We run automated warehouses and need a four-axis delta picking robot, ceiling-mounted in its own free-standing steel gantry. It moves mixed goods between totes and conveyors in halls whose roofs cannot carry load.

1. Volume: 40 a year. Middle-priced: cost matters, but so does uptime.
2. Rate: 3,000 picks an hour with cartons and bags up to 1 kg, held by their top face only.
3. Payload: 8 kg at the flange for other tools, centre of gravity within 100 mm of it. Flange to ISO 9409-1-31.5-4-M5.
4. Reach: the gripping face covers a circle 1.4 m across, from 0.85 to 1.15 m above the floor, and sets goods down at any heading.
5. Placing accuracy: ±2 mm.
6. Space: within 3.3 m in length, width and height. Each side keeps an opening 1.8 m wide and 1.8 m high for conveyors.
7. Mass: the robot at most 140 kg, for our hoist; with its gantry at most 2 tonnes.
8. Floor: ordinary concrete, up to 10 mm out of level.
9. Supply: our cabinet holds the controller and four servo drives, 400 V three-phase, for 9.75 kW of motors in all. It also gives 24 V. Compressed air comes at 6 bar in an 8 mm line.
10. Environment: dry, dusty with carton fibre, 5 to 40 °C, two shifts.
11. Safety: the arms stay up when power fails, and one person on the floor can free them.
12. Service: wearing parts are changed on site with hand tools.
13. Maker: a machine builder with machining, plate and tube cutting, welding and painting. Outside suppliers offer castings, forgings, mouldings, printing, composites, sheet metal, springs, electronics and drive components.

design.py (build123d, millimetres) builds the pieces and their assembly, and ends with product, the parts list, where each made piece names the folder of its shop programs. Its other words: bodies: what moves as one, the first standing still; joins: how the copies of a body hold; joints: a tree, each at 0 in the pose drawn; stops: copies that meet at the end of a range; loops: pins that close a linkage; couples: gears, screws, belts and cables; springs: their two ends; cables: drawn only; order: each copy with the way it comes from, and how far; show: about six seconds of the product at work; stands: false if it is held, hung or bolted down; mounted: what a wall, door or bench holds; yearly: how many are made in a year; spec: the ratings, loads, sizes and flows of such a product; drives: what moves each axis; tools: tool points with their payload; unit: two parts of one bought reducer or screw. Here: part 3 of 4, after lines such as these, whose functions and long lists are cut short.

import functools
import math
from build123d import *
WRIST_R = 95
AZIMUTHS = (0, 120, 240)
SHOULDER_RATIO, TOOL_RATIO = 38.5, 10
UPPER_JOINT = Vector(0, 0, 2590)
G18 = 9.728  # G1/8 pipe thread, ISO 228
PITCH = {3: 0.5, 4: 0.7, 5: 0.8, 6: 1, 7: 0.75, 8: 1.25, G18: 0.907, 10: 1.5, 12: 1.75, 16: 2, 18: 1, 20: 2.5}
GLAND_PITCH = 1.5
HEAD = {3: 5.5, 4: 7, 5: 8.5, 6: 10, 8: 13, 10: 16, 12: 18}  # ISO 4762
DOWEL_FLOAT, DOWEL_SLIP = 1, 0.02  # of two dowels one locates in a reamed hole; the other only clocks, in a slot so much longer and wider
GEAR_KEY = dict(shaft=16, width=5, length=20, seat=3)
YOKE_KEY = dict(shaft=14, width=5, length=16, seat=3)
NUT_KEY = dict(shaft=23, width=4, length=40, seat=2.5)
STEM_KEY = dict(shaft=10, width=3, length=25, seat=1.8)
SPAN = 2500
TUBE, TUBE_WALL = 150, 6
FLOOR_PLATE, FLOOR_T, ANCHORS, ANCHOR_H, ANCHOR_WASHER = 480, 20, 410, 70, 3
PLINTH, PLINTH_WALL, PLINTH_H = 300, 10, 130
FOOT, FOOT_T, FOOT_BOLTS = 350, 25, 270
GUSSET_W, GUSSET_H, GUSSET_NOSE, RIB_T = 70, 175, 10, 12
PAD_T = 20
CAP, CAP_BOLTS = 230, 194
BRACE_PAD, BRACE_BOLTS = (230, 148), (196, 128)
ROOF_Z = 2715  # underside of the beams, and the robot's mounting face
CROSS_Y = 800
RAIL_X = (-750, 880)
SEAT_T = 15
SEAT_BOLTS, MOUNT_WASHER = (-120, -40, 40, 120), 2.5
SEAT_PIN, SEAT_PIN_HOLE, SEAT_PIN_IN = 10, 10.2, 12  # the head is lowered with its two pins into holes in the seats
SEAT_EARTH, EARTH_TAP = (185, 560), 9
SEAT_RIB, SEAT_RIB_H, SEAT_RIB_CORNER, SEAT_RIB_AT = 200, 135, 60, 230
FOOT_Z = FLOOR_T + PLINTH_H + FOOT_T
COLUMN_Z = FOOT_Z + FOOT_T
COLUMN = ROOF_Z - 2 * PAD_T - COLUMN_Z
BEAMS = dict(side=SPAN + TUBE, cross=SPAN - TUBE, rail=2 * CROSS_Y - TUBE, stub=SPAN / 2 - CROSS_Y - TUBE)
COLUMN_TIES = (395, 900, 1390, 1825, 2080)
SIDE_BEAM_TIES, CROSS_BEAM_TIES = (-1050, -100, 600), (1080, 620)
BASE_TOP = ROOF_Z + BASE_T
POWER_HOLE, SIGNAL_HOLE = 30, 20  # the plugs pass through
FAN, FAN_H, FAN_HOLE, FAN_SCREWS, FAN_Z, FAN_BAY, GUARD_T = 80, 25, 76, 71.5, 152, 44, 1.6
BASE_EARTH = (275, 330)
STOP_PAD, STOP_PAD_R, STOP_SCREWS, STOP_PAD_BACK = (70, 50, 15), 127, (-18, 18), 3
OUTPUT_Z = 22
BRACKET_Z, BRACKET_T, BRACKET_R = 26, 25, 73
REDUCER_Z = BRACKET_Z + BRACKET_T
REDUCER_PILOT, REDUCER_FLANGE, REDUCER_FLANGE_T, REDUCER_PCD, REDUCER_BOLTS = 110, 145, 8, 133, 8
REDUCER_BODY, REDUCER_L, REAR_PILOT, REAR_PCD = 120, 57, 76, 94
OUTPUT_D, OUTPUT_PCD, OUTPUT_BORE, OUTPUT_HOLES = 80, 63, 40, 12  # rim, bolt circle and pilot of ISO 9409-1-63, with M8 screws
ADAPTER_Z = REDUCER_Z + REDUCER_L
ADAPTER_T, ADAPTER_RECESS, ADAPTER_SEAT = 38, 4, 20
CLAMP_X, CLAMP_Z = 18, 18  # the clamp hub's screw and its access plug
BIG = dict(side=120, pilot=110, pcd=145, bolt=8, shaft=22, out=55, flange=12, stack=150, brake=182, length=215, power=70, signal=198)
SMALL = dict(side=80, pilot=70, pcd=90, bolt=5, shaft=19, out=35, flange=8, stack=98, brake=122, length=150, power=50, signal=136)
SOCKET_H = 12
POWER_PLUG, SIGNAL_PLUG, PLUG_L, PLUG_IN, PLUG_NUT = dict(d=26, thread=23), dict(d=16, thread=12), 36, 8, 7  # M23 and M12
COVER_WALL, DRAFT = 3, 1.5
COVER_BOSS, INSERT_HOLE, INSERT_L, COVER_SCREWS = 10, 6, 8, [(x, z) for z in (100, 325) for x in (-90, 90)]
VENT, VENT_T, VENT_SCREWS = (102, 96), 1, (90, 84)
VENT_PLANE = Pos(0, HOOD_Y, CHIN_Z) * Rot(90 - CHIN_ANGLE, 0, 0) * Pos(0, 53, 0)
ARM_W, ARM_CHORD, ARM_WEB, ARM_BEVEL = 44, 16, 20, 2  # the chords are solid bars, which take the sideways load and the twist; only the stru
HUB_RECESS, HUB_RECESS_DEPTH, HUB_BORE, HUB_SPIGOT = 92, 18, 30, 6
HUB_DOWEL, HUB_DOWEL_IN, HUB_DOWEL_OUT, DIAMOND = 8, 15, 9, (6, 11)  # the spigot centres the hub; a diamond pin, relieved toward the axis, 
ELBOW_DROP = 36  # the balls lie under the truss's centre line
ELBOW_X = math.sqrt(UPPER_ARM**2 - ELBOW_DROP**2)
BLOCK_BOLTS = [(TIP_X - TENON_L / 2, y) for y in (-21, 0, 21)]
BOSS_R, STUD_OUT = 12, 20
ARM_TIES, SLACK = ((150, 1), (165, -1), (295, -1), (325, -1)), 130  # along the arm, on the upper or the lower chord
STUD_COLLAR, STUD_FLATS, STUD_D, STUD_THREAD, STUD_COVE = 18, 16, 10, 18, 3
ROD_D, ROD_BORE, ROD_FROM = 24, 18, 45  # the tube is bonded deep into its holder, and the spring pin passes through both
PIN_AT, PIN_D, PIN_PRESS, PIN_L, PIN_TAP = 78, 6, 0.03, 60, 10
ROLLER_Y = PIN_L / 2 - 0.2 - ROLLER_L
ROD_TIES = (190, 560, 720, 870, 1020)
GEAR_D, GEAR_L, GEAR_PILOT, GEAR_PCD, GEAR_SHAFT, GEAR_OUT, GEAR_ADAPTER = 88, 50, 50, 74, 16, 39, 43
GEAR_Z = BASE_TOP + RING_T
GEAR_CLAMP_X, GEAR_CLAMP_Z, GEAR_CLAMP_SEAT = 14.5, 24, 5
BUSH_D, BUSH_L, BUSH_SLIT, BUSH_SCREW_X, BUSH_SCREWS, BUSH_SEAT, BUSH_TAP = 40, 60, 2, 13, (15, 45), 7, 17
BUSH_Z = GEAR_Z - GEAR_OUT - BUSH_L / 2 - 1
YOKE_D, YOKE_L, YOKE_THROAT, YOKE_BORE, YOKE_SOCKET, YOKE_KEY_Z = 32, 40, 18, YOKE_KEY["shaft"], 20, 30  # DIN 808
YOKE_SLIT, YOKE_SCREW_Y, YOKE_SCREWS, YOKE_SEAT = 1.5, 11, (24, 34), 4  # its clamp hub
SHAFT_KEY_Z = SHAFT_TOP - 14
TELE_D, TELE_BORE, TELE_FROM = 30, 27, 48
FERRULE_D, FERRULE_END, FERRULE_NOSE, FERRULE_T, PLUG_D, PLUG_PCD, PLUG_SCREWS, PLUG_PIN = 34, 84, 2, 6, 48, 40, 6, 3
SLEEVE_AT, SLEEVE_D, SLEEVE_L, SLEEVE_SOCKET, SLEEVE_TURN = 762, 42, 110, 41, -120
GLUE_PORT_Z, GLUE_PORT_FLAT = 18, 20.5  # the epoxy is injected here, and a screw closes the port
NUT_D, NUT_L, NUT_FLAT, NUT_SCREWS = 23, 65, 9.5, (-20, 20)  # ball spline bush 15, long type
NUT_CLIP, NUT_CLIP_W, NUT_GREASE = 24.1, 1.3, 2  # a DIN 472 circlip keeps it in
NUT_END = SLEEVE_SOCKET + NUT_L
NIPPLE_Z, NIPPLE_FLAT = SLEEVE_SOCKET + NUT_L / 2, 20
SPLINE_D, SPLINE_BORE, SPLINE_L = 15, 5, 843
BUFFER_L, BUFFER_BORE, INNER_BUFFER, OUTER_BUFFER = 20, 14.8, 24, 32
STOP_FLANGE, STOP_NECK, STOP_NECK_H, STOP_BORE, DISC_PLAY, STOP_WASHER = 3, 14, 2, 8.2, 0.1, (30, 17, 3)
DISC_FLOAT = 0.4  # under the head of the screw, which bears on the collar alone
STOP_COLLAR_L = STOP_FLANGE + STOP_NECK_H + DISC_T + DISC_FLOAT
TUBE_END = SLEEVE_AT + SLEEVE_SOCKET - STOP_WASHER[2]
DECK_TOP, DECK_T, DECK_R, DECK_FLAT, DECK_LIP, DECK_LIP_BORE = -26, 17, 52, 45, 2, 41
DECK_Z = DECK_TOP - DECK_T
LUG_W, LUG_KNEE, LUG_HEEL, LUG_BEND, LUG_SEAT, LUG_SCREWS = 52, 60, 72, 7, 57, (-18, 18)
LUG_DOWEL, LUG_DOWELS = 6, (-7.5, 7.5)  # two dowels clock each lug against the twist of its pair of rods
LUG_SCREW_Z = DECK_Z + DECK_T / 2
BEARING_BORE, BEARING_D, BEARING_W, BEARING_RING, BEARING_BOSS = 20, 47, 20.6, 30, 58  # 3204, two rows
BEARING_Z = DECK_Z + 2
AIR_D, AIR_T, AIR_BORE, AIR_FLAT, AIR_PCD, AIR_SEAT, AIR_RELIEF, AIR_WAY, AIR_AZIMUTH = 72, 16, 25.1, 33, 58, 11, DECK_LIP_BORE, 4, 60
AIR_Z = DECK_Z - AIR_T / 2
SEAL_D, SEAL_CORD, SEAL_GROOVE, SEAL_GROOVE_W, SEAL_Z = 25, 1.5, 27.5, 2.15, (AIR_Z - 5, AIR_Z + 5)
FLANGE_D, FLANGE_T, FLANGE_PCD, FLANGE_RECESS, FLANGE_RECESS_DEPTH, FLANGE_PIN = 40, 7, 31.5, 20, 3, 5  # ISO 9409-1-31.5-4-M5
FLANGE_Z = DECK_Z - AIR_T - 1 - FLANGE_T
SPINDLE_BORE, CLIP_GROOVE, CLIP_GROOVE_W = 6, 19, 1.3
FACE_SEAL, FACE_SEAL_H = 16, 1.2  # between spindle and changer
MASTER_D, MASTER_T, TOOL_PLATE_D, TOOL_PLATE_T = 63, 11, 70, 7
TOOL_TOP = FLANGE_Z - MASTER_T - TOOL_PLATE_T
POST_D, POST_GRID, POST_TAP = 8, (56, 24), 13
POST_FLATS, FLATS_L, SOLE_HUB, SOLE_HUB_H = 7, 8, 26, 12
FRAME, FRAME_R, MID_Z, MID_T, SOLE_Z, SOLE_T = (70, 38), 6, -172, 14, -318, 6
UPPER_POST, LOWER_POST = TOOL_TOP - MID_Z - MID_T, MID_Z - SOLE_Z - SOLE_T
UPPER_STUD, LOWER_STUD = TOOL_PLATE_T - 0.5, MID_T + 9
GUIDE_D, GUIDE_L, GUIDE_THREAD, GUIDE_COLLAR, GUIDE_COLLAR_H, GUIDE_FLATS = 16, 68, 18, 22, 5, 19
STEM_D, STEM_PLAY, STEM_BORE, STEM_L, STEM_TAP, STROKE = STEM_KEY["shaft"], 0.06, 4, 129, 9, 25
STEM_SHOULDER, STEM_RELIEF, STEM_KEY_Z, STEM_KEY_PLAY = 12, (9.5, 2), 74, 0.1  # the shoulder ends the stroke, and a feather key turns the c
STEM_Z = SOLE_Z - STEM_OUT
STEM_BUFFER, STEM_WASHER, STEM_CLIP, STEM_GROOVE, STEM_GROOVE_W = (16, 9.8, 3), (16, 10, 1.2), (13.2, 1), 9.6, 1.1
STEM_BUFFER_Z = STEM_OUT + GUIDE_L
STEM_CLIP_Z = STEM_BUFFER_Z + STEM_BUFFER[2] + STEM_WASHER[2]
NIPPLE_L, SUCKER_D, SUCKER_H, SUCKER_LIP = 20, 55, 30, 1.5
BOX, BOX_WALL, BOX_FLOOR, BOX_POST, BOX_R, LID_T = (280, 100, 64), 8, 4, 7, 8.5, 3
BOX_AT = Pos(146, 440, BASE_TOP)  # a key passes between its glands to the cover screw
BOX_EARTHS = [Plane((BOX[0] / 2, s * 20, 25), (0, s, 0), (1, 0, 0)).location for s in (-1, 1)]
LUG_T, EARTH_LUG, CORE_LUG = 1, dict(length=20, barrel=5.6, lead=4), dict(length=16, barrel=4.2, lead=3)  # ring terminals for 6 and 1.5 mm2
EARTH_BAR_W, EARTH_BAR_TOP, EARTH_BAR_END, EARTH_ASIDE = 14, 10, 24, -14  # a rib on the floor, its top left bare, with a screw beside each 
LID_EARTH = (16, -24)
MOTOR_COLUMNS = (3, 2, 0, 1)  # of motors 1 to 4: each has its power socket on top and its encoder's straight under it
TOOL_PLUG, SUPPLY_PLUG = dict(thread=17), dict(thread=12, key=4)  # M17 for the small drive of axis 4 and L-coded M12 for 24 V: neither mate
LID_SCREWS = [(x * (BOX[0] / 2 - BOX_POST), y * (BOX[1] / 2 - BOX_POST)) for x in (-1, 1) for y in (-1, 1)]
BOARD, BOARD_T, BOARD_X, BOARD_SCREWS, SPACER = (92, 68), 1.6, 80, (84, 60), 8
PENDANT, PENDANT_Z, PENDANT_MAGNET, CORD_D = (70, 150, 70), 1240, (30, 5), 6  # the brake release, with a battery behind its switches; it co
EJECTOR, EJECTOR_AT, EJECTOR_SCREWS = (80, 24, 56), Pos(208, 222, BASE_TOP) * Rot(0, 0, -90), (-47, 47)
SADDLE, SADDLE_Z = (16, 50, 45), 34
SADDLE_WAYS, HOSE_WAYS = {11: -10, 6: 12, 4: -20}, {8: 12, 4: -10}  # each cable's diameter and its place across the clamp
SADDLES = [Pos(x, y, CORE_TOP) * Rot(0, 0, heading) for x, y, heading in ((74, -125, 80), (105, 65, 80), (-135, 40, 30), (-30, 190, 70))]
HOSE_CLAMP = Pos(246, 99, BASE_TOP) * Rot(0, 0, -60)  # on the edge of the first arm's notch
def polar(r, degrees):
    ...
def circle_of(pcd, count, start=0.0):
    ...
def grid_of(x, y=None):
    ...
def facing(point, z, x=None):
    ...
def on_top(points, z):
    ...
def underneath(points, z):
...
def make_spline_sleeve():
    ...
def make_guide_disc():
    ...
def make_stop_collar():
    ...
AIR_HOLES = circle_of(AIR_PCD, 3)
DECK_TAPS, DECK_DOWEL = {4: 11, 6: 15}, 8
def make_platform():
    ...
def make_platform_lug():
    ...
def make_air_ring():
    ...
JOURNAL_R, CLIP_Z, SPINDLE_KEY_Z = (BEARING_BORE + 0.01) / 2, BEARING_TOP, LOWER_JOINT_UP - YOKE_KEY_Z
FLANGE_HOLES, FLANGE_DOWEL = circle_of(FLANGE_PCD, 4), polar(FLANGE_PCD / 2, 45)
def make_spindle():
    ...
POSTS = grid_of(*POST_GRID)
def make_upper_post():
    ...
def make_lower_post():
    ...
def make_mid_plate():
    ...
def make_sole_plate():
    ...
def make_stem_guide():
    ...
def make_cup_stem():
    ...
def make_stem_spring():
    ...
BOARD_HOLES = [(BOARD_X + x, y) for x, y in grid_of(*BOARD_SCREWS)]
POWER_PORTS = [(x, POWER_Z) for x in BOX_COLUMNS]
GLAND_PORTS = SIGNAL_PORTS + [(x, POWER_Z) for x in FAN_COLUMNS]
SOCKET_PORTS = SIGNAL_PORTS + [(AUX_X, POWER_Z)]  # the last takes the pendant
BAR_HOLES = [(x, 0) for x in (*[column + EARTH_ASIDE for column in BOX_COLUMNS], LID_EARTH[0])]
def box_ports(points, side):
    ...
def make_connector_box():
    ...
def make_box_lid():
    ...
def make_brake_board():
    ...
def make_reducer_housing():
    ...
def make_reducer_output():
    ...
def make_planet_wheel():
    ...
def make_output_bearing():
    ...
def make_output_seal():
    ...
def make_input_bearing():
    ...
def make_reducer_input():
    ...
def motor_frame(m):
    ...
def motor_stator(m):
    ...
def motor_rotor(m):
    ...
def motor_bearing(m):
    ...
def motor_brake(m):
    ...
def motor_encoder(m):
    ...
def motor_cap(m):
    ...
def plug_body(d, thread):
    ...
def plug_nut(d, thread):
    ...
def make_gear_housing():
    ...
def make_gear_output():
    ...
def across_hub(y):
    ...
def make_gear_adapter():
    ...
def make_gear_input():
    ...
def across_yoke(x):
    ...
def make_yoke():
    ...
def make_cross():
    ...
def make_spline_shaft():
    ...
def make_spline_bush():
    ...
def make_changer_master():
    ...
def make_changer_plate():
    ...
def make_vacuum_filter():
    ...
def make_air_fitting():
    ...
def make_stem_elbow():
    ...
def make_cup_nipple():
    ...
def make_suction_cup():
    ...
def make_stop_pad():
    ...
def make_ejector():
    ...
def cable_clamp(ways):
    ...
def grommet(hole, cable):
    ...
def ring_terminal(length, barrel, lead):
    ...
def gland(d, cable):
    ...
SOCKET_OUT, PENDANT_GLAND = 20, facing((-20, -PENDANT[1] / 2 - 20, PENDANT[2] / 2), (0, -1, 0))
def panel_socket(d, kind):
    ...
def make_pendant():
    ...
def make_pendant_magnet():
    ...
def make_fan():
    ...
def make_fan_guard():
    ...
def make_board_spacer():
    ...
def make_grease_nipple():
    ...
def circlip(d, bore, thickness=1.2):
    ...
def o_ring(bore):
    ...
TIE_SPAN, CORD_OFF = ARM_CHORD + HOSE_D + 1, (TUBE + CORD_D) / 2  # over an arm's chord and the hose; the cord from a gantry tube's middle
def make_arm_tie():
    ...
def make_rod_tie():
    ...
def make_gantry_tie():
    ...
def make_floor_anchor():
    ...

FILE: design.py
# ================================================================ standard fasteners
def shank(d, length):
    tip = min(0.12 * d, 0.6)
    revolve(solid_section([(d / 2 - tip, -length), (d / 2, tip - length), (d / 2, 0)]), Axis.Z)


def socket(across, top, depth):
    with BuildSketch(Plane.XY.offset(top)) as key:
        RegularPolygon(across / 2, 6, major_radius=False)
    extrude(key.sketch, -depth, mode=Mode.SUBTRACT)


@functools.cache
def cap_screw(d, length):
    with BuildPart() as screw:
        shank(d, length)
        revolve(solid_section([(HEAD[d] / 2, 0), (HEAD[d] / 2, 0.9 * d), (HEAD[d] / 2 - 0.1 * d, d)]), Axis.Z)
        socket({3: 2.5, 4: 3, 5: 4, 6: 5, 8: 6, 10: 8, 12: 10}[d], d, 0.55 * d)
    return screw.part


@functools.cache
def button_screw(d, length):
    r, h = (0.875 if d > 5 else 0.95) * d, 0.55 * d
    with BuildPart() as screw:
        shank(d, length)
        revolve(solid_section([(r, 0), (r, 0.15 * h), (0.9 * r, 0.4 * h), (0.41 * r, h)]), Axis.Z)
        socket({3: 2, 4: 2.5, 5: 3, 6: 4, 8: 5}[d], h, 0.6 * h)
    return screw.part


def hex_bolt(d, length):
    with BuildPart() as bolt:
        shank(d, length)
        hexagon(1.5 * d, 0, 0.625 * d)
    return bolt.part


def nut(d, across, height, collar=0.0):
    with BuildPart() as body:
        hexagon(across, 0, height)
        if collar:
            disc(0.9 * across, height, height + collar)
        disc(d, 0, height + collar, Mode.SUBTRACT)
    return body.part


def set_screw(d, length):
    with BuildPart() as screw:
        shank(d, length)
        socket(d / 2, 0, 0.39 * length)
    return screw.part


def insert(d, length):
    with BuildPart() as bush:
        disc(d + 1, -length, 0)
        disc(d, -length, 0, Mode.SUBTRACT)
    return bush.part


def dowel(d, length):
    with BuildPart() as pin:
        revolve(solid_section([(0.4 * d, 0), (d / 2, 0.1 * d), (d / 2, length - 0.1 * d), (0.4 * d, length)]), Axis.Z)
    return pin.part


def make_hub_dowel():
    with BuildSketch() as head:
        Circle((HUB_DOWEL - DOWEL_SLIP) / 2)
        Polygon(*[polar(DIAMOND[k % 2] / 2, 90 * k) for k in range(4)], align=None, mode=Mode.INTERSECT)
    with BuildPart() as pin:
        add(dowel(HUB_DOWEL, HUB_DOWEL_IN + HUB_DOWEL_OUT))
        with BuildSketch(Plane.XY.offset(HUB_DOWEL_IN)):
            Circle(HUB_DOWEL)
            add(head.sketch, mode=Mode.SUBTRACT)
        extrude(amount=HUB_DOWEL_OUT, mode=Mode.SUBTRACT)
    return pin.part


# ================================================================ where the copies go
def within(frames, places):
    return [f * p for f in frames for p in places]


def up(z):
    return [Pos(0, 0, z)]


FLIP = Rot(180, 0, 0)
ROOF_MID = ROOF_Z + TUBE / 2
TO_Y, TO_X = Rot(-90, 0, 0) * Rot(0, 0, -90), Rot(0, 90, 0) * Rot(0, 0, 180)  # beams lie with their vent hole up
BOXED = [BOX_AT * p for p in box_ports(POWER_PORTS + GLAND_PORTS, -1)]
SOCKETED = [BOX_AT * p for p in box_ports(POWER_PORTS + SOCKET_PORTS, 1)]
SLEEVE = TELESCOPE * Pos(0, 0, SLEEVE_AT) * Rot(0, 0, SLEEVE_TURN)
STEM = PLATFORM * Pos(0, 0, STEM_Z)
PORT = PLATFORM * Rot(0, 0, AIR_AZIMUTH) * facing((AIR_FLAT, 0, AIR_Z), (1, 0, 0), (0, 1, 0))
HOSE_ROD = RODS[1]
STOP_COLLAR = TELESCOPE * Pos(0, 0, SPLINE_Z) * FLIP
PENDANT_AT = facing((SPAN / 2 + 10, (TUBE - SPAN) / 2, PENDANT_Z), (0, 1, 0), (-1, 0, 0))  # behind the front right column

PENDANT_PLUG = SOCKETED[-1] * Pos(0, 0, SOCKET_OUT)
# The ties of the cables on the gantry, each with the tube that it goes round: z runs along the cables, x points to them.
GANTRY_TIES = [*[("Column-4", Pos(SPAN / 2, -SPAN / 2, z)) for z in COLUMN_TIES],
               *[("Side beam-2", facing((SPAN / 2, y, ROOF_MID), (0, 1, 0), (0, 0, 1))) for y in SIDE_BEAM_TIES],
               *[("Cross beam-3", facing((x, CROSS_Y, ROOF_MID), (-1, 0, 0), (0, 0, 1))) for x in CROSS_BEAM_TIES]]
# Earth lugs, in pairs at the two ends of a lead: box to base plate, box to gantry.
EARTHS = [BOX_AT * BOX_EARTHS[0], Pos(*BASE_EARTH, BASE_TOP) * Rot(0, 0, 90), BOX_AT * BOX_EARTHS[1], SEATS[1] * Pos(*SEAT_EARTH) * Rot(0, 0, -90)]
# Inside the box: the four protective cores and the lid's lead on the earth bar, and that lead's other end under the lid.
BAR_LUGS = [BOX_AT * place * Rot(0, 0, 90) for place in on_top(BAR_HOLES, EARTH_BAR_TOP)]
LID_LUG = BOX_AT * Pos(*LID_EARTH, BOX[2]) * FLIP * Rot(0, 0, 180)


def motor_places(m, frames):
    k = m["side"] / 120
    return dict(bearings=within(frames, up(4) + up(m["stack"] - 15 * k)), brake=within(frames, up(m["stack"] + 2)), rear=within(frames, up(m["brake"])),
                screws=within(frames, on_top(circle_of(m["pcd"], 4, 45), m["flange"])),
                power=within(frames, [facing((0, m["side"] / 2 + SOCKET_H, m["power"]), (0, 1, 0))]), signal=within(frames, [facing((0, 52 * k + SOCKET_H, m["signal"]), (0, 1, 0))]))


BIG_AT, SMALL_AT = motor_places(BIG, MOTORS), motor_places(SMALL, [TOOL_MOTOR])
POWER, SIGNAL = BIG_AT["power"] + SMALL_AT["power"], BIG_AT["signal"] + SMALL_AT["signal"] + [PENDANT_PLUG]
# Each fastener: its places, with z out of the work.
FASTENERS = {
    "Anchor nut": within(CORNERS, on_top(grid_of(ANCHORS), FLOOR_T + ANCHOR_WASHER)),
    "Foot bolt": within(CORNERS, on_top(grid_of(FOOT_BOLTS), COLUMN_Z + 3)),
    "Cap bolt": within(CORNERS, underneath(grid_of(CAP_BOLTS), ROOF_Z - 2 * PAD_T)),
    "Brace bolt": within(BRACE_ENDS, underneath(grid_of(*BRACE_BOLTS), 0)),
    "Mounting bolt": underneath(MOUNT_HOLES, ROOF_Z - SEAT_T - MOUNT_WASHER),
    "Seat pin": underneath(PIN_HOLES, ROOF_Z + SEAT_PIN_IN),
    "Bracket screw": on_top(BRACKET_HOLES, BASE_TOP),
    "Bracket dowel": on_top(DOWEL_HOLES, ROOF_Z - BRACKET_DOWEL_DEPTH),
    "Reducer screw": within(DRIVES, on_top(REDUCER_HOLES, REDUCER_Z + REDUCER_FLANGE_T)),
    "Adapter screw": within(DRIVES, on_top(REAR_HOLES, ADAPTER_Z + ADAPTER_SEAT)),
    "Hub clamp screw": within(DRIVES, [facing((CLAMP_X, 8, ADAPTER_Z + CLAMP_Z), (0, 1, 0))]),
    "Access plug": within(DRIVES, [facing((CLAMP_X, BIG["side"] / 2, ADAPTER_Z + CLAMP_Z), (0, 1, 0))]),
    "Motor screw": BIG_AT["screws"],
    "Hub screw": within(ARMS, underneath(HUB_HOLES[1:], HUB_RECESS_DEPTH - ARM_W / 2)),
    "Hub dowel": within(ARMS, on_top(HUB_HOLES[:1], OUTPUT_Z - HUB_DOWEL_IN)),
    "Block bolt": within(ARMS, underneath(BLOCK_BOLTS, -ARM_W / 2)),
    "Block nut": within(ARMS, on_top(BLOCK_BOLTS, ARM_W / 2)),
    "Cover insert": on_top(COVER_HOLES, ROOF_Z),
    "Cover screw": on_top(COVER_HOLES, BASE_TOP),
    "Vent screw": within(DRIVES, within(VENT_HOLES, up(VENT_T))),
    "Vent nut": within(DRIVES, within(VENT_HOLES, [Pos(0, 0, -COVER_WALL) * FLIP])),
    "Pad screw": underneath(STOP_HOLES, ROOF_Z - STOP_PAD_BACK),
    "Fan screw": on_top(FAN_HOLES, BASE_TOP + FAN_H + GUARD_T),
    "Roller screw": within(ROD_ENDS, [facing((0, s * PIN_L / 2, PIN_AT), (0, s, 0)) for s in (1, -1)]),
    "Ring screw": on_top(RING_HOLES, GEAR_Z),
    "Gear screw": underneath(GEAR_HOLES, BASE_TOP + RING_SEAT),
    "Gear clamp screw": [Pos(0, 0, GEAR_Z + GEAR_L) * across_hub(GEAR_CLAMP_SEAT)],
    "Gear plug": [Pos(0, 0, GEAR_Z + GEAR_L) * across_hub(GEAR_D / 2 + 1)],
    "Tool motor screw": SMALL_AT["screws"],
    "Bush screw": [facing((BUSH_SCREW_X, BUSH_SEAT, BUSH_Z + z), (0, 1, 0)) for z in BUSH_SCREWS],
    "Yoke screw": within(YOKES, across_yoke(YOKE_SEAT)),
    "Sleeve screw": [SLEEVE * facing((NUT_FLAT + 8, 0, z), (1, 0, 0)) for z in SLEEVE_SCREWS],
    "Port screw": [SLEEVE * facing((-GLUE_PORT_FLAT, 0, GLUE_PORT_Z), (-1, 0, 0))],
    "Ferrule screw": within([TELESCOPE], on_top(PLUG_HOLES, FERRULE_SEAT)),
    "Ferrule dowel": within([TELESCOPE], on_top([PLUG_DOWEL], TELE_FROM - 6)),
    "Disc screw": [STOP_COLLAR * Pos(0, 0, STOP_COLLAR_L)],
    "Lug screw": within(LUGS, [facing((LUG_SEAT, LUG_SCREW_Z, z), (1, 0, 0)) for z in LUG_SCREWS]),
    "Lug dowel": within(LUGS, [facing((DECK_FLAT - DECK_DOWEL, LUG_SCREW_Z, z), (1, 0, 0)) for z in LUG_DOWELS]),
    "Air ring screw": within([PLATFORM], underneath(AIR_HOLES, DECK_Z - AIR_SEAT)),
    "Flange screw": within([PLATFORM], underneath(FLANGE_HOLES, FLANGE_Z - 5.5)),
    "Flange dowel": within([PLATFORM], underneath([FLANGE_DOWEL], FLANGE_Z + 5)),
    "Sole screw": within([PLATFORM], underneath(POSTS, SOLE_Z)),
    "Box screw": on_top(BOX_HOLES, BASE_TOP + BOX_FLOOR),
    "Lid screw": within([BOX_AT], on_top(LID_SCREWS, BOX[2] + LID_T)),
    "Board screw": within([BOX_AT], on_top(BOARD_HOLES, BOX_FLOOR + SPACER + BOARD_T)),
    "Cable clamp screw": within([*SADDLES, HOSE_CLAMP], up(SADDLE[2])),
    "Ejector screw": on_top(EJECTOR_HOLES, BASE_TOP + 4),
    "Earth screw": within(EARTHS + BAR_LUGS, up(LUG_T)),
    "Lid earth screw": [LID_LUG * Pos(0, 0, -LID_T) * FLIP],
    "Lid earth nut": [LID_LUG * Pos(0, 0, LUG_T)],
}


def placed(piece, places):
    return [place * piece for place in places]


if __name__ == "__main__":
    F = FASTENERS
    assembly = Compound(children=[
        *placed(make_floor_plate(), CORNERS),  # Floor plate
        *placed(make_floor_anchor(), within(CORNERS, on_top(grid_of(ANCHORS), 0))),  # Floor anchor
        *placed(plain_tube(30, 17, ANCHOR_WASHER), within(F["Anchor nut"], up(-ANCHOR_WASHER))),  # Anchor washer
        *placed(nut(16, 24, 14.8), F["Anchor nut"]),  # Anchor nut
        *placed(make_plinth(), within(CORNERS, up(FLOOR_T))),  # Plinth
        *placed(make_plinth_plate(), within(CORNERS, up(FLOOR_T + PLINTH_H))),  # Plinth plate
        *placed(make_foot(), within(CORNERS, up(FOOT_Z))),  # Foot
        *placed(make_column(), within(CORNERS, up(COLUMN_Z))),  # Column
        *placed(make_gusset(), within(CORNERS, [Rot(0, 0, 90 * k) * Pos(TUBE / 2, RIB_T / 2, COLUMN_Z) * Rot(90, 0, 0) for k in range(4)])),  # Gusset
        *placed(make_column_cap(), within(CORNERS, up(COLUMN_Z + COLUMN))),  # Column cap
        *placed(make_corner_pad(), within(CORNERS, up(ROOF_Z - PAD_T))),  # Corner pad
        *placed(make_brace(), within(BRACES, [Rot(0, 45, 0)])),  # Brace
        *placed(make_brace_plate(), BRACE_ENDS),  # Brace plate
        *placed(make_brace_pad(), within(BRACE_ENDS, up(PAD_T))),  # Brace pad
        *placed(make_side_beam(), [Pos(s * SPAN / 2, -BEAMS["side"] / 2, ROOF_MID) * TO_Y for s in (-1, 1)]),  # Side beam
        *placed(make_cross_beam(), [Pos(-BEAMS["cross"] / 2, y, ROOF_MID) * TO_X for y in (-SPAN / 2, -CROSS_Y, CROSS_Y, SPAN / 2)]),  # Cross beam
        *placed(make_rail_beam(), [Pos(x, -BEAMS["rail"] / 2, ROOF_MID) * TO_Y for x in RAIL_X]),  # Rail beam
        *placed(make_stub_beam(), [Pos(x, y + TUBE / 2, ROOF_MID) * TO_Y for x in RAIL_X for y in (-SPAN / 2, CROSS_Y)]),  # Stub beam
        *placed(make_end_cap(), [facing((s * SPAN / 2, t * BEAMS["side"] / 2, ROOF_MID), (0, t, 0), (1, 0, 0)) for s in (-1, 1) for t in (-1, 1)]),  # End cap
        *placed(make_seat(), within(SEATS[:2], up(-SEAT_T))),  # Seat
        *placed(make_side_seat(), within(SEATS[2:], up(-SEAT_T))),  # Side seat
        *placed(make_seat_rib(), [s * facing((x + RIB_T / 2, kind["far"] + 15 - TUBE, 0), (-1, 0, 0), (0, -1, 0)) for s, kind in zip(SEATS, SEAT_KINDS) for x in (-SEAT_RIB_AT, SEAT_RIB_AT)]),  # Seat rib
        *placed(plain_tube(37, 21, 3), within(F["Foot bolt"], up(-3))),  # Foot washer
        *placed(hex_bolt(20, 50), F["Foot bolt"]),  # Foot bolt
        *placed(cap_screw(12, 35), F["Cap bolt"]),  # Cap bolt
        *placed(cap_screw(10, 35), F["Brace bolt"]),  # Brace bolt
        *placed(plain_tube(24, 13, MOUNT_WASHER), underneath(MOUNT_HOLES, ROOF_Z - SEAT_T)),  # Mounting washer
        *placed(cap_screw(12, 40), F["Mounting bolt"]),  # Mounting bolt
        *placed(dowel(SEAT_PIN, 24), F["Seat pin"]),  # Seat pin
        Pos(0, 0, ROOF_Z) * make_base_plate(),  # Base plate-1
        *placed(make_stop_pad(), [Rot(0, 0, a) * Pos(STOP_PAD_R, 0, ROOF_Z) for a in AZIMUTHS]),  # Stop pad
        *placed(cap_screw(5, 12), F["Pad screw"]),  # Pad screw
        *placed(make_bracket(), within(DRIVES, up(BRACKET_Z))),  # Bracket
        *placed(dowel(8, 24), F["Bracket dowel"]),  # Bracket dowel
        *placed(cap_screw(10, 40), F["Bracket screw"]),  # Bracket screw
        *placed(make_reducer_housing(), within(DRIVES, up(REDUCER_Z))),  # Reducer housing
        *placed(make_reducer_output(), within(ARMS, up(OUTPUT_Z))),  # Reducer output
        *placed(make_planet_wheel(), within(ARMS, on_top(circle_of(56, 4, 45), OUTPUT_Z + 46))),  # Reducer planet
        *placed(make_output_bearing(), within(DRIVES, up(OUTPUT_Z + 15) + up(OUTPUT_Z + 33))),  # Reducer taper bearing
        *placed(make_output_seal(), within(DRIVES, up(OUTPUT_Z + 7))),  # Reducer seal
        *placed(make_input_bearing(), within(DRIVES, up(ADAPTER_Z - 16))),  # Reducer input bearing
        *placed(make_reducer_input(), within(DRIVES, up(ADAPTER_Z))),  # Reducer input
        *placed(cap_screw(6, 20), F["Hub clamp screw"]),  # Hub clamp screw
        *placed(cap_screw(6, 20), F["Reducer screw"]),  # Reducer screw
        *placed(make_motor_adapter(), within(DRIVES, up(ADAPTER_Z))),  # Motor adapter
        *placed(cap_screw(6, 30), F["Adapter screw"]),  # Adapter screw
        *placed(set_screw(12, 10), F["Access plug"]),  # Access plug
        *placed(motor_frame(BIG), MOTORS),  # Motor frame
        *placed(motor_stator(BIG), MOTORS),  # Motor stator
        *placed(motor_rotor(BIG), MOTORS),  # Motor rotor
        *placed(motor_bearing(BIG), BIG_AT["bearings"]),  # Motor bearing
        *placed(motor_brake(BIG), BIG_AT["brake"]),  # Motor brake
        *placed(motor_encoder(BIG), BIG_AT["rear"]),  # Motor encoder
        *placed(motor_cap(BIG), BIG_AT["rear"]),  # Motor cap
        *placed(cap_screw(8, 25), F["Motor screw"]),  # Motor screw
        *placed(plug_body(**POWER_PLUG), POWER),  # Power plug
        *placed(plug_nut(**POWER_PLUG), POWER),  # Power plug nut
        *placed(plug_body(**SIGNAL_PLUG), SIGNAL),  # Encoder plug
        *placed(plug_nut(**SIGNAL_PLUG), SIGNAL),  # Encoder plug nut
        *placed(grommet(POWER_HOLE, 11), on_top(POWER_HOLES, BASE_TOP)),  # Power grommet
        *placed(grommet(SIGNAL_HOLE, 6), on_top(SIGNAL_HOLES, BASE_TOP)),  # Signal grommet
        *placed(make_drive_cover(), DRIVES),  # Drive cover
        *placed(insert(5, INSERT_L), F["Cover insert"]),  # Cover insert
        *placed(cap_screw(5, 30), F["Cover screw"]),  # Cover screw
        *placed(make_vent_plate(), within(DRIVES, [VENT_PLANE])),  # Vent plate
        *placed(button_screw(3, 10), F["Vent screw"]),  # Vent screw
        *placed(nut(3, 5.5, 2.4, 1.6), F["Vent nut"]),  # Vent nut
        *placed(make_fan(), FANS),  # Fan
        *placed(make_fan_guard(), within(FANS, up(FAN_H))),  # Fan guard
        *placed(cap_screw(4, 35), F["Fan screw"]),  # Fan screw
        *placed(make_upper_arm(), ARMS),  # Upper arm
        *placed(cap_screw(8, 40), F["Hub screw"]),  # Hub screw
        *placed(make_hub_dowel(), F["Hub dowel"]),  # Hub dowel
        *placed(make_elbow_block(), ARMS),  # Elbow block
        *placed(button_screw(6, 55), F["Block bolt"]),  # Block bolt
        *placed(nut(6, 10, 5.2, 1.8), F["Block nut"]),  # Block nut
        *placed(make_ball_stud(), ELBOW_BALLS + WRIST_BALLS),  # Ball stud
        *placed(make_rod_tube(), within(RODS, up(ROD_FROM))),  # Rod tube
        *placed(make_cup_holder(), ROD_ENDS),  # Cup holder
        *placed(make_ball_cup(), within(ROD_ENDS, [Rot(0, 90, 0)])),  # Ball cup
        *placed(make_spring_pin(), within(ROD_ENDS, [facing((0, 0, PIN_AT), (0, 1, 0))])),  # Spring pin
        *placed(make_spring_roller(), within(ROD_ENDS, [facing((0, s * ROLLER_Y, PIN_AT), (0, s, 0)) for s in (1, -1)])),  # Spring roller
        *placed(button_screw(4, 8), F["Roller screw"]),  # Roller screw
        *placed(make_pair_spring(), [facing(a, b - a, pin.cross(b - a)) for a, b, pin in SPRING_ENDS]),  # Pair spring
        Pos(0, 0, BASE_TOP) * make_adapter_ring(),  # Adapter ring-1
        *placed(cap_screw(6, 20), F["Ring screw"]),  # Ring screw
        Pos(0, 0, GEAR_Z) * make_gear_housing(),  # Tool gear housing-1
        Pos(0, 0, GEAR_Z) * make_gear_output(),  # Tool gear output-1
        Pos(0, 0, GEAR_Z + GEAR_L) * make_gear_adapter(),  # Tool gear adapter-1
        Pos(0, 0, GEAR_Z + GEAR_L) * make_gear_input(),  # Tool gear input-1
        *placed(cap_screw(6, 16), F["Gear screw"]),  # Gear screw
        *placed(cap_screw(4, 12), F["Gear clamp screw"]),  # Gear clamp screw
        *placed(set_screw(10, 8), F["Gear plug"]),  # Gear plug
        TOOL_MOTOR * motor_frame(SMALL),  # Tool motor frame-1
        TOOL_MOTOR * motor_stator(SMALL),  # Tool motor stator-1
        TOOL_MOTOR * motor_rotor(SMALL),  # Tool motor rotor-1
        *placed(motor_bearing(SMALL), SMALL_AT["bearings"]),  # Tool motor bearing
        *placed(motor_brake(SMALL), SMALL_AT["brake"]),  # Tool motor brake
        *placed(motor_encoder(SMALL), SMALL_AT["rear"]),  # Tool motor encoder
        *placed(motor_cap(SMALL), SMALL_AT["rear"]),  # Tool motor cap
        *placed(cap_screw(5, 20), F["Tool motor screw"]),  # Tool motor screw
        Pos(0, 0, BUSH_Z) * make_clamp_bush(),  # Clamp bush-1
        *placed(cap_screw(5, 20), F["Bush screw"]),  # Bush screw
        Pos(UPPER_JOINT) * make_drive_shaft(),  # Drive shaft-1
        Pos(UPPER_JOINT) * Pos(0, 0, SHAFT_KEY_Z) * make_key(GEAR_KEY),  # Key-1
        *placed(make_yoke(), YOKES),  # Yoke
        *placed(make_cross(), CROSSES),  # Cross
        *placed(make_key(YOKE_KEY), within(YOKES, [YOKE_KEY_AT])),  # Yoke key
        *placed(cap_screw(5, 14), F["Yoke screw"]),  # Yoke screw
        TELESCOPE * make_tube_plug(),  # Tube plug-1
        TELESCOPE * make_tube_ferrule(),  # Tube ferrule-1
        *placed(dowel(PLUG_PIN, 10), F["Ferrule dowel"]),  # Ferrule dowel
        *placed(cap_screw(3, 12), F["Ferrule screw"]),  # Ferrule screw
        TELESCOPE * Pos(0, 0, TELE_FROM) * make_outer_tube(),  # Outer tube-1
        SLEEVE * make_spline_sleeve(),  # Spline sleeve-1
        *placed(button_screw(4, 5), F["Port screw"]),  # Port screw
        SLEEVE * Pos(0, 0, SLEEVE_SOCKET) * make_spline_bush(),  # Spline bush-1
        SLEEVE * Pos(0, 0, NIPPLE_Z) * make_key(NUT_KEY),  # Bush key-1
        SLEEVE * Pos(0, 0, NUT_END) * circlip(NUT_CLIP, 19),  # Bush circlip-1
        TELESCOPE * Pos(0, 0, TUBE_END) * plain_tube(*STOP_WASHER),  # Stop washer-1
        *placed(set_screw(5, 8), F["Sleeve screw"]),  # Sleeve screw
        SLEEVE * facing((NIPPLE_FLAT, 0, NIPPLE_Z), (1, 0, 0)) * make_grease_nipple(),  # Grease nipple-1
        TELESCOPE * Pos(0, 0, SPLINE_Z) * make_spline_shaft(),  # Spline shaft-1
        TELESCOPE * Pos(0, 0, SPLINE_Z) * plain_tube(INNER_BUFFER, BUFFER_BORE, BUFFER_L),  # Inner buffer-1
        YOKES[2] * Pos(0, 0, YOKE_L) * plain_tube(OUTER_BUFFER, BUFFER_BORE, BUFFER_L),  # Outer buffer-1
        STOP_COLLAR * make_stop_collar(),  # Stop collar-1
        TELESCOPE * Pos(0, 0, SPLINE_Z - STOP_COLLAR_L + DISC_FLOAT) * make_guide_disc(),  # Guide disc-1
        *placed(button_screw(8, 25), F["Disc screw"]),  # Disc screw
        PLATFORM * make_platform(),  # Platform-1
        *placed(make_platform_lug(), LUGS),  # Platform lug
        *placed(cap_screw(6, 25), F["Lug screw"]),  # Lug screw
        *placed(dowel(LUG_DOWEL, 16), F["Lug dowel"]),  # Lug dowel
        PLATFORM * Pos(0, 0, BEARING_Z) * plain_tube(BEARING_D, BEARING_RING + 0.1, BEARING_W),  # Bearing outer ring-1
        PLATFORM * Pos(0, 0, BEARING_Z) * plain_tube(BEARING_RING, BEARING_BORE, BEARING_W),  # Bearing inner ring-1
        PLATFORM * make_air_ring(),  # Air ring-1
        *placed(o_ring(SEAL_D), [PLATFORM * Pos(0, 0, z) for z in SEAL_Z]),  # O-ring
        *placed(cap_screw(4, 20), F["Air ring screw"]),  # Air ring screw
        PORT * make_air_fitting(),  # Air fitting-1
        PLATFORM * make_spindle(),  # Spindle-1
        PLATFORM * Pos(0, 0, CLIP_Z) * circlip(24.6, CLIP_GROOVE),  # Circlip-1
        PLATFORM * Pos(0, 0, FLANGE_Z) * make_changer_master(),  # Changer master-1
        PLATFORM * Pos(0, 0, FLANGE_Z + FLANGE_RECESS_DEPTH - FACE_SEAL_H / 2) * o_ring(FACE_SEAL),  # Flange seal-1
        *placed(cap_screw(5, 12), F["Flange screw"]),  # Flange screw
        *placed(dowel(FLANGE_PIN, 10), F["Flange dowel"]),  # Flange dowel
        PLATFORM * Pos(0, 0, TOOL_TOP) * make_changer_plate(),  # Changer plate-1
        PLATFORM * Pos(0, 0, TOOL_TOP) * make_vacuum_filter(),  # Vacuum filter-1
        *placed(make_upper_post(), within([PLATFORM], on_top(POSTS, MID_Z + MID_T))),  # Upper post
        PLATFORM * Pos(0, 0, MID_Z) * make_mid_plate(),  # Mid plate-1
        *placed(make_lower_post(), within([PLATFORM], on_top(POSTS, SOLE_Z + SOLE_T))),  # Lower post
        PLATFORM * Pos(0, 0, SOLE_Z) * make_sole_plate(),  # Sole plate-1
        *placed(button_screw(5, 16), F["Sole screw"]),  # Sole screw
        PLATFORM * Pos(0, 0, SOLE_Z) * make_stem_guide(),  # Stem guide-1
        STEM * Pos(0, 0, STEM_KEY_Z) * make_key(STEM_KEY),  # Stem key-1
        STEM * make_cup_stem(),  # Cup stem-1
        STEM * make_stem_spring(),  # Stem spring-1
        STEM * Pos(0, 0, STEM_BUFFER_Z) * plain_tube(*STEM_BUFFER),  # Stem buffer-1
        STEM * Pos(0, 0, STEM_CLIP_Z - STEM_WASHER[2]) * plain_tube(*STEM_WASHER),  # Stem washer-1
        STEM * Pos(0, 0, STEM_CLIP_Z) * circlip(STEM_CLIP[0], STEM_GROOVE, STEM_CLIP[1]),  # Stem circlip-1
        STEM * Pos(0, 0, STEM_L) * make_stem_elbow(),  # Stem elbow-1
        STEM * make_cup_nipple(),  # Cup nipple-1
        STEM * Pos(0, 0, -NIPPLE_L) * make_suction_cup(),  # Suction cup-1

        *placed(make_arm_tie(), [ARMS[0] * Pos(x, s * chord_y(x, TIE_SPAN / 2)) * Rot(0, 0, -s * CHORD_ANGLE) for x, s in ARM_TIES]),  # Arm tie
        *placed(make_rod_tie(), [HOSE_ROD * Pos(0, 0, z) * Rot(0, 0, 90) for z in ROD_TIES]),  # Rod tie
        EJECTOR_AT * make_ejector(),  # Ejector-1
        *placed(cap_screw(4, 12), F["Ejector screw"]),  # Ejector screw
        *placed(cable_clamp(SADDLE_WAYS), SADDLES),  # Cable clamp
        HOSE_CLAMP * cable_clamp(HOSE_WAYS),  # Hose clamp-1
        *placed(cap_screw(5, 55), F["Cable clamp screw"]),  # Cable clamp screw
        BOX_AT * make_connector_box(),  # Connector box-1
        *placed(cap_screw(5, 12), F["Box screw"]),  # Box screw
        *placed(gland(20, 11), BOXED[:4]),  # Power gland
        *placed(gland(12, 6), BOXED[4:]),  # Signal gland
        *placed(panel_socket(20, POWER_PLUG), [SOCKETED[k] for k in MOTOR_COLUMNS[:3]]),  # Power socket
        SOCKETED[MOTOR_COLUMNS[3]] * panel_socket(20, TOOL_PLUG),  # Tool power socket-1
        *placed(panel_socket(12, SIGNAL_PLUG), [SOCKETED[len(POWER_PORTS) + k] for k in MOTOR_COLUMNS]),  # Signal socket
        SOCKETED[-2] * panel_socket(12, SUPPLY_PLUG),  # Supply socket-1
        SOCKETED[-1] * panel_socket(12, SIGNAL_PLUG),  # Pendant socket-1
        *placed(make_board_spacer(), within([BOX_AT], on_top(BOARD_HOLES, BOX_FLOOR))),  # Board spacer
        BOX_AT * Pos(BOARD_X, 0, BOX_FLOOR + SPACER) * make_brake_board(),  # Brake board-1
        *placed(button_screw(3, 6), F["Board screw"]),  # Board screw
        BOX_AT * Pos(0, 0, BOX[2]) * make_box_lid(),  # Box lid-1
        PENDANT_AT * make_pendant(),  # Release pendant-1
        PENDANT_AT * make_pendant_magnet(),  # Pendant magnet-1
        *placed(make_gantry_tie(), [place for tube, place in GANTRY_TIES]),  # Gantry tie
        *placed(button_screw(4, 10), F["Lid screw"]),  # Lid screw
        *placed(ring_terminal(**EARTH_LUG), EARTHS),  # Earth lug
        *placed(ring_terminal(**CORE_LUG), [*BAR_LUGS, LID_LUG]),  # Core lug
        *placed(cap_screw(5, 8), F["Earth screw"]),  # Earth screw
        *placed(button_screw(5, 12), F["Lid earth screw"]),  # Lid earth screw
        *placed(nut(5, 8, 4.7, 1.5), F["Lid earth nut"]),  # Lid earth nut
    ])


# ================================================================ the product
def of(name, unit=0, each=1):
    """The names of the copies that belong to one unit, counted from 0."""
    return [f"{name}-{unit * each + k + 1}" for k in range(each)]


def one(name, unit=0):
    return f"{name}-{unit + 1}"


def every(name):
    return of(name, 0, len(FASTENERS[name]))


def made(name, material, finish, **more):
    return {name: {"folder": name.lower().replace(" ", "_"), "material": material, "finish": finish, **more}}


def bought(name, what, material, finish, grams, **more):
    return {name: {"bought": what, "material": material, "finish": finish, "grams": grams, **more}}


def thread(d, place, length, male=False, pitch=None):
    return {"male": male, "d": d, "pitch": pitch or PITCH[d], "from": place.position, "to": spot(place, z=-length)}


def threads(d, places, length, male=False, pitch=None):
    return [thread(d, p, length, male, pitch) for p in places]


def coupling(kind, mouth):
    return thread(kind["thread"], mouth, PLUG_IN, True, 1)


def plug_pieces(name, kind, what, grams):
    return {**bought(name, what, "brass", "nickel", grams[0]), **bought(f"{name} nut", what, "brass", "nickel", grams[1], threads=[thread(kind["thread"], Pos(), PLUG_NUT, pitch=1)])}


def key_piece(name, key, grams):
    return bought(name, "parallel key DIN 6885 A {width} x {width} x {length}".format(**key), "steel", "steel", grams)


def motor_pieces(name, m, what, grams):
    k = m["side"] / 120
    power = coupling(POWER_PLUG, facing((0, m["side"] / 2 + SOCKET_H, m["power"]), (0, 1, 0)))
    signal = coupling(SIGNAL_PLUG, facing((0, 52 * k + SOCKET_H, m["signal"] - m["brake"]), (0, 1, 0)))
    parts = (("frame", "aluminium", "black paint", {"threads": [power]}), ("stator", "steel", "copper", {}), ("rotor", "steel", "steel", {}), ("bearing", "steel", "steel", {}),
             ("brake", "steel", "zinc steel", {}), ("encoder", "aluminium", "aluminium", {}), ("cap", "aluminium", "black paint", {"threads": [signal]}))
    return {f"{name} {part}": bought(part, what, material, finish, g, **more)[part] for (part, material, finish, more), g in zip(parts, grams)}


S235, AL6061, AL7075, POM = "mild steel S235", "aluminium 6061-T6", "aluminium 7075-T6", "acetal (POM)"
WHITE, BLACK = "#e6e4e6 paint", "#1c1c1e paint"
REDUCER = f"planetary reducer {SHOULDER_RATIO}:1, flange {REDUCER_FLANGE}, 340 Nm, 530 Nm peak"
TOOL_GEAR = f"planetary gearbox {TOOL_RATIO}:1, size 90, shaft {GEAR_SHAFT}"
JOINT = f"universal joint DIN 808, {YOKE_D} outside, clamp hubs bored {YOKE_BORE} with keyway, needle bearings"
SPLINE = f"ball spline {SPLINE_D} x {SPLINE_L}, hollow, ends machined, with one long keyed bush {NUT_D} x {NUT_L}"
CHANGER = "tool changer, self-locking, opened by its rack, ISO 9409-1-31.5-4-M5, vacuum through the centre"
BEARING = f"double-row angular contact ball bearing 3204-2RS, {BEARING_BORE} x {BEARING_D} x {BEARING_W}"
SIGNAL_SOCKET = "M12 panel socket, A-coded, 8 poles, 2 A, thread M12 x 1.5"
# Socket screws are class 12.9; every screw, stud and post without a locking nut is set with threadlocker, and the air fittings with thread sealant
STANDARD = {
    "Anchor nut": "ISO4032 M16", "Anchor washer": "ISO7089 M16", "Foot bolt": "ISO4017 M20x50", "Foot washer": "ISO7089 M20", "Cap bolt": "ISO4762 M12x35", "Brace bolt": "ISO4762 M10x35",
    "Mounting bolt": "ISO4762 M12x40", "Mounting washer": "ISO7089 M12", "Seat pin": "ISO2338 10x24", "Earth screw": "ISO4762 M5x8", "Lid earth screw": "ISO7380 M5x12", "Lid earth nut": "ISO7040 M5",
    "Bracket screw": "ISO4762 M10x40", "Bracket dowel": "ISO2338 8x24", "Reducer screw": "ISO4762 M6x20", "Adapter screw": "ISO4762 M6x30", "Hub clamp screw": "ISO4762 M6x20",
    "Access plug": "ISO4026 M12x10", "Motor screw": "ISO4762 M8x25", "Hub screw": "ISO4762 M8x40", "Block bolt": "ISO7380 M6x55", "Block nut": "ISO7040 M6",
    "Cover insert": "INSERT M5x8", "Cover screw": "ISO4762 M5x30", "Vent screw": "ISO7380 M3x10", "Vent nut": "ISO10511 M3", "Pad screw": "ISO4762 M5x12", "Roller screw": "ISO7380 M4x8", "Ring screw": "ISO4762 M6x20",
    "Gear screw": "ISO4762 M6x16", "Gear clamp screw": "ISO4762 M4x12", "Gear plug": "ISO4026 M10x8", "Yoke screw": "ISO4762 M5x14", "Fan screw": "ISO4762 M4x35",
    "Tool motor screw": "ISO4762 M5x20", "Bush screw": "ISO4762 M5x20", "Sleeve screw": "ISO4026 M5x8", "Disc screw": "ISO7380 M8x25",
    "Port screw": "ISO7380 M4x5", "Ferrule screw": "ISO4762 M3x12", "Ferrule dowel": "ISO2338 3x10", "Stop washer": "ISO7089 M16",
    "Lug screw": "ISO4762 M6x25", "Lug dowel": "ISO2338 6x16", "Air ring screw": "ISO4762 M4x20", "Flange screw": "ISO4762 M5x12", "Flange dowel": "ISO2338 5x10", "Sole screw": "ISO7380 M5x16",
    "Box screw": "ISO4762 M5x12", "Lid screw": "ISO7380 M4x10", "Board screw": "ISO7380 M3x6", "Ejector screw": "ISO4762 M4x12", "Cable clamp screw": "ISO4762 M5x55",
    "O-ring": "ORING 25x1.5", "Flange seal": "ORING 16x1.5", "Signal gland": "GLAND M12", "Pendant magnet": "MAGNET 30x5",
}
BRIGHT = ("Foot bolt", "Foot washer", "Cap bolt", "Brace bolt", "Mounting bolt", "Mounting washer", "Pad screw", "Yoke screw", "Earth screw", "Hub screw", "Block bolt", "Block nut", "Roller screw", "Vent screw", "Sole screw",
          "Lug screw", "Port screw", "Ferrule screw", "Lid earth screw", "Lid earth nut")
PIECES = {
    **made("Floor plate", S235, BLACK), **made("Plinth", S235, BLACK), **made("Plinth plate", S235, BLACK),
    **{n: made(n, S235, WHITE)[n] for n in ("Foot", "Column", "Gusset", "Column cap", "Corner pad", "Brace", "Brace plate", "Brace pad", "Side beam", "Cross beam", "Rail beam", "Stub beam", "End cap", "Seat", "Side seat", "Seat rib")},
    **{n: made(n, AL6061, "black anodised")[n] for n in ("Base plate", "Bracket", "Adapter ring", "Spline sleeve", "Air ring", "Connector box", "Mid plate")},
    **made("Motor adapter", AL6061, "aluminium"),
    **made("Cup holder", AL7075, "aluminium"),  # the wall round its cup bends like a hook whenever the rod pulls
    **made("Upper arm", AL7075, "black anodised"),
    **made("Elbow block", AL7075, "black anodised", threads=threads(STUD_D, boss_ends(ELBOW_X, -ELBOW_DROP), STUD_TAP)),
    **made("Platform", AL7075, "black anodised"),
    **made("Platform lug", AL7075, "black anodised", threads=threads(STUD_D, boss_ends(WRIST_R, 0), STUD_TAP)),
    **made("Drive cover", "PC-ABS V0", "#b5121b plastic"), **made("Vent plate", "stainless steel 304", "stainless steel"), **made("Box lid", "aluminium 5052-H32", "black anodised"),
    **made("Ball stud", "stainless steel 420", "stainless steel", threads=[thread(STUD_D, Pos(0, 0, STUD_OUT + STUD_THREAD), STUD_THREAD - STUD_COVE, True)]),  # from bar that is sold quenched and tempered
    **made("Ball cup", POM, "white plastic"), **made("Spring roller", POM, "white plastic"), **made("Guide disc", POM, "white plastic"),
    **made("Spring pin", "stainless steel 303", "stainless steel"), **made("Cup stem", "stainless steel 304", "stainless steel"),
    **made("Clamp bush", "steel C45", "blackened steel"), **made("Stop collar", "steel C45", "blackened steel"),
    **made("Drive shaft", "alloy steel 42CrMo4", "blackened steel"), **made("Tube plug", "alloy steel 42CrMo4", "blackened steel"),
    **made("Spindle", "stainless steel 420", "stainless steel"),  # these three from bar that is sold quenched and tempered
    **made("Upper post", AL7075, "black anodised", threads=[thread(5, Pos(0, 0, UPPER_POST + UPPER_STUD), UPPER_STUD - 1.6, True), thread(5, FLIP, POST_TAP)]),
    **made("Lower post", AL7075, "black anodised", threads=[thread(5, Pos(0, 0, LOWER_POST + LOWER_STUD), LOWER_STUD - 1.6, True)]),
    **made("Sole plate", AL6061, "black anodised", threads=[thread(GUIDE_THREAD, Pos(0, 0, SOLE_HUB_H), SOLE_HUB_H)]),
    **made("Stem guide", "brass C360", "nickel", threads=[thread(GUIDE_THREAD, FLIP, SOLE_HUB_H - 2, True)]),
    **made("Stem spring", "stainless steel 304", "stainless steel"), **made("Brake board", "FR4", "green plastic"), **made("Tube ferrule", AL6061, "black anodised"),
    **{name: {"bought": what, **({"finish": "zinc steel"} if name in BRIGHT else {})} for name, what in STANDARD.items()},
    **bought("Reducer housing", REDUCER, "steel", "#2b3a8f paint", 3000, threads=threads(6, on_top(REAR_HOLES, REDUCER_L), 14)),
    **bought("Reducer output", REDUCER, "steel", "steel", 1650, threads=threads(8, underneath(HUB_HOLES[1:], 0), 17)),
    **bought("Reducer planet", REDUCER, "steel", "blackened steel", 75), **bought("Reducer taper bearing", REDUCER, "steel", "steel", 220),
    **bought("Reducer seal", REDUCER, "rubber FKM", "black rubber", 25), **bought("Reducer input bearing", REDUCER, "steel", "steel", 110),
    **bought("Reducer input", REDUCER, "steel", "steel", 480, threads=[thread(6, facing((CLAMP_X, -1, CLAMP_Z), (0, 1, 0)), 16)]),
    **motor_pieces("Motor", BIG, "servo motor 3 kW 400 V, 9.55 Nm, 3000 rpm, thermal protector, 24 V brake, multi-turn absolute encoder", (2100, 3900, 1900, 130, 1050, 130, 190)),
    **motor_pieces("Tool motor", SMALL, "servo motor 750 W 400 V, 2.39 Nm, 3000 rpm, thermal protector, 24 V brake, multi-turn absolute encoder", (650, 1150, 680, 40, 380, 80, 80)),
    **plug_pieces("Power plug", POWER_PLUG, "M23 motor plug with coupling nut, 8 poles, 30 A, keyed", (50, 20)),
    **plug_pieces("Encoder plug", SIGNAL_PLUG, "M12 signal plug with coupling nut, 8 poles, keyed", (18, 7)),
    **bought("Tool gear housing", TOOL_GEAR, "steel", "#2b3a8f paint", 1500, threads=threads(6, underneath(GEAR_HOLES, 0), 14)),
    **bought("Tool gear output", TOOL_GEAR, "steel", "steel", 650), **bought("Tool gear input", TOOL_GEAR, "steel", "steel", 200, threads=[thread(4, across_hub(-1), 11)]),
    **bought("Tool gear adapter", TOOL_GEAR, "aluminium", "aluminium", 700, threads=[*threads(5, on_top(circle_of(SMALL["pcd"], 4, 45), GEAR_ADAPTER), 14), thread(10, across_hub(GEAR_D / 2 + 1), 20)]),
    **bought("Floor anchor", "wedge anchor M16 x 180, 110 in the concrete", "steel", "#b9a44c paint", 105, threads=[thread(16, Pos(0, 0, ANCHOR_H - 8), ANCHOR_H - 8 - FLOOR_T / 2, True)]),
    **bought("Stop pad", "polyurethane buffer pad 70 x 50 x 15, bonded to a steel back with two holes", "polyurethane", "#a8a060 plastic", 125),
    **bought("Fan", "ball bearing fan 80 x 80 x 25, 24 V 5 W, 28 l/s, 90 Pa", "PBT", "black plastic", 90), **bought("Fan guard", "wire finger guard for an 80 fan", "steel", "chrome", 15),
    **bought("Rod tube", f"carbon fibre tube {ROD_D} x {ROD_BORE}, pull-wound, 130 GPa, cut to length and cross-drilled", "carbon fibre", "#222424 plastic", 371),
    **bought("Outer tube", f"carbon fibre tube {TELE_D} x {TELE_BORE}, roll-wrapped with 45 degree plies, cut to length", "carbon fibre", "#222424 plastic", 157),
    **bought("Pair spring", "extension spring 2 x 13.2, free length 88 between the hooks' centres, 3.7 N/mm, 20 N initial tension", "stainless steel", "stainless steel", 26, flexible=True),  # 101 N as fitted
    **bought("Hub dowel", f"diamond locating pin {HUB_DOWEL} f7 x {HUB_DOWEL_OUT}, press-fit shank {HUB_DOWEL} m6 x {HUB_DOWEL_IN}", "hardened steel", "steel", 8),
    **key_piece("Key", GEAR_KEY, 4), **key_piece("Yoke key", YOKE_KEY, 3), **key_piece("Bush key", NUT_KEY, 5), **key_piece("Stem key", STEM_KEY, 2),
    **bought("Yoke", JOINT, "steel", "steel", 110, threads=threads(5, across_yoke(-YOKE_SLIT / 2), 10)), **bought("Cross", JOINT, "steel", "steel", 30),
    **bought("Bearing outer ring", BEARING, "hardened steel", "steel", 105), **bought("Bearing inner ring", BEARING, "hardened steel", "steel", 55),
    **bought("Spline shaft", SPLINE, "hardened steel", "chrome", 978, threads=[thread(8, FLIP, 16)]), **bought("Spline bush", SPLINE, "hardened steel", "steel", 110),
    **bought("Inner buffer", f"polyurethane spring ring {INNER_BUFFER} x {SPLINE_D} x {BUFFER_L}, 90 Shore A", "rubber", "black rubber", 7),
    **bought("Outer buffer", f"polyurethane spring ring {OUTER_BUFFER} x {SPLINE_D} x {BUFFER_L}, 90 Shore A", "rubber", "black rubber", 15),
    **bought("Stem buffer", "polyurethane damper ring 16 x 10 x 3, 90 Shore A", "rubber", "black rubber", 0.5),
    **bought("Stem washer", "support washer DIN 988 S 10 x 16 x 1.2", "spring steel", "steel", 1.2), **bought("Stem circlip", "circlip DIN 471 10 x 1", "spring steel", "blackened steel", 0.4),
    **bought("Grease nipple", "grease nipple DIN 71412 A M6", "steel", "zinc steel", 3, threads=[thread(6, Pos(), 5, True)]),
    **bought("Circlip", "circlip DIN 471 20 x 1.2", "spring steel", "blackened steel", 1.3), **bought("Bush circlip", "circlip DIN 472 23 x 1.2", "spring steel", "blackened steel", 1.3),
    **bought("Air fitting", "push-in swivel tee G1/8 for 8 and 4 mm tube", "brass", "nickel", 12, threads=[thread(G18, Pos(), 6, True)]),
    **bought("Changer master", CHANGER, "aluminium", "black anodised", 95),
    **bought("Changer plate", CHANGER, "aluminium", "black anodised", 80, threads=[*threads(5, on_top(POSTS, TOOL_PLATE_T), TOOL_PLATE_T), thread(G18, FLIP, 8)]),
    **bought("Vacuum filter", "in-line vacuum filter, G1/8 to 4 mm tube", "polycarbonate", "white plastic", 25, threads=[thread(G18, Pos(0, 0, 6), 6, True)]),
    **bought("Stem elbow", "push-in elbow M6 for 4 mm tube", "brass", "nickel", 9, threads=[thread(6, Pos(), 6, True)]),
    **bought("Cup nipple", "suction cup fitting M6", "brass", "brass", 18, threads=[thread(6, Pos(0, 0, 7), 7, True)]),
    **bought("Suction cup", f"bellows suction cup {SUCKER_D} mm, polyurethane, 183 N at 0.9 bar, for goods to 1 kg", "rubber", "#c8e65a rubber", 14),
    **bought("Arm tie", "cable tie 4.8 x 200", "nylon", "white plastic", 1, flexible=True), **bought("Rod tie", "cable tie 4.8 x 120", "nylon", "black plastic", 1, flexible=True),
    **bought("Gantry tie", "cable tie 4.8 x 750", "nylon", "white plastic", 4, flexible=True),
    **bought("Ejector", "vacuum ejector with valve and vacuum switch, 24 V 3 W, 6 bar", "aluminium", "grey plastic", 240),
    **bought("Cable clamp", "cable clamp for 11, 6 and 4 mm", "PP", "black plastic", 25), **bought("Hose clamp", "twin tube clamp for 8 and 4 mm", "PP", "black plastic", 25),
    **bought("Power grommet", f"split grommet, hole {POWER_HOLE}, cable 11", "rubber EPDM", "black rubber", 11), **bought("Signal grommet", f"split grommet, hole {SIGNAL_HOLE}, cable 6", "rubber EPDM", "black rubber", 5),
    **bought("Earth lug", "toothed crimp ring terminal M5, 6 mm2", "copper", "nickel", 2), **bought("Core lug", "toothed crimp ring terminal M5, 1.5 mm2", "copper", "nickel", 1),
    **bought("Power gland", "cable gland M20 x 1.5", "nylon", "black plastic", 12, threads=[thread(20, Pos(), 8, True, GLAND_PITCH)]),
    **bought("Power socket", "M23 panel socket, 8 poles, 30 A, thread M20 x 1.5", "brass", "nickel", 50, threads=[thread(20, Pos(), 12, True, GLAND_PITCH)]),
    **bought("Tool power socket", "M17 panel socket, 7 poles, 14 A, thread M20 x 1.5", "brass", "nickel", 40, threads=[thread(20, Pos(), 12, True, GLAND_PITCH)]),
    **bought("Supply socket", "M12 power panel socket, L-coded, 5 poles, 16 A, thread M12 x 1.5", "brass", "nickel", 18, threads=[thread(12, Pos(), 12, True, GLAND_PITCH)]),
    **bought("Signal socket", SIGNAL_SOCKET, "brass", "nickel", 18, threads=[thread(12, Pos(), 12, True, GLAND_PITCH)]),
    **bought("Pendant socket", f"{SIGNAL_SOCKET}, female contacts", "brass", "nickel", 18, threads=[thread(12, Pos(), 12, True, GLAND_PITCH), coupling(SIGNAL_PLUG, Pos(0, 0, SOCKET_OUT))]),
    **bought("Release pendant", "pendant with a key selector for one of four and a guarded hold-to-run button, 24 V 5 A, with changeable NiMH pack 24 V 0.7 Ah, its charger and 2 A fuse", "ABS", "#d9b310 plastic", 650),
    **bought("Board spacer", "hexagon spacer M3 x 8, male and female", "brass", "brass", 2, threads=[thread(3, Pos(), BOX_FLOOR, True), thread(3, Pos(0, 0, SPACER), 6)]),
}


# ---------------------------------------------------------------- bodies and joints
def yoke_parts(k):
    return [one("Yoke", k), one("Yoke key", k), *of("Yoke screw", k, len(YOKE_SCREWS))]


ROD_NAMES = [f"rod {i + 1}{side}" for i in range(3) for side in "ab"]
BODIES = {"frame": ["Base plate-1"]}
for i in range(3):
    BODIES[f"arm {i + 1}"] = [one("Upper arm", i), one("Reducer output", i), *of("Reducer planet", i, 4), *of("Hub screw", i, OUTPUT_HOLES - 1), one("Hub dowel", i), one("Elbow block", i),
                              *of("Block bolt", i, 3), *of("Block nut", i, 3), *of("Ball stud", i, 2), *(of("Arm tie", 0, len(ARM_TIES)) if i == 0 else [])]
    BODIES[f"rotor {i + 1}"] = [one("Motor rotor", i), one("Reducer input", i), one("Hub clamp screw", i)]
for j, name in enumerate(ROD_NAMES):
    BODIES[name] = [one("Rod tube", j), *of("Cup holder", j, 2), *of("Ball cup", j, 2), *of("Spring pin", j, 2), *of("Spring roller", j, 4), *of("Roller screw", j, 4),
                    *(of("Rod tie", 0, len(ROD_TIES)) if RODS[j] is HOSE_ROD else of("Pair spring", j // 2, 4) if j % 2 == 0 else [])]
BODIES.update({
    "platform": ["Platform-1", *of("Platform lug", 0, 3), *every("Lug screw"), *every("Lug dowel"), *of("Ball stud", 1, 6), "Bearing outer ring-1", "Air ring-1", *of("O-ring", 0, 2),
                 *every("Air ring screw"), "Air fitting-1"],
    "rotor 4": ["Tool motor rotor-1", "Tool gear input-1", "Gear clamp screw-1"],
    "drive shaft": ["Tool gear output-1", "Clamp bush-1", *every("Bush screw"), "Drive shaft-1", "Key-1", *yoke_parts(0)],
    "upper cross": ["Cross-1"],
    "outer tube": [*yoke_parts(1), "Tube plug-1", "Tube ferrule-1", "Ferrule dowel-1", *every("Ferrule screw"), "Outer tube-1", "Spline sleeve-1", "Port screw-1",
                   "Spline bush-1", "Bush key-1", "Bush circlip-1", "Stop washer-1", *every("Sleeve screw"), "Grease nipple-1"],
    "inner shaft": ["Spline shaft-1", "Inner buffer-1", "Outer buffer-1", "Stop collar-1", "Guide disc-1", "Disc screw-1", *yoke_parts(2)],
    "lower cross": ["Cross-2"],
    "spindle": ["Spindle-1", *yoke_parts(3), "Bearing inner ring-1", "Circlip-1", "Flange seal-1", "Changer master-1", *every("Flange screw"), "Flange dowel-1", "Changer plate-1", "Vacuum filter-1",
                *of("Upper post", 0, 4), "Mid plate-1", *of("Lower post", 0, 4), "Sole plate-1", *every("Sole screw"), "Stem guide-1", "Stem spring-1"],
    "stem": ["Cup stem-1", "Stem key-1", "Stem buffer-1", "Stem washer-1", "Stem circlip-1", "Stem elbow-1", "Cup nipple-1", "Suction cup-1"],
})
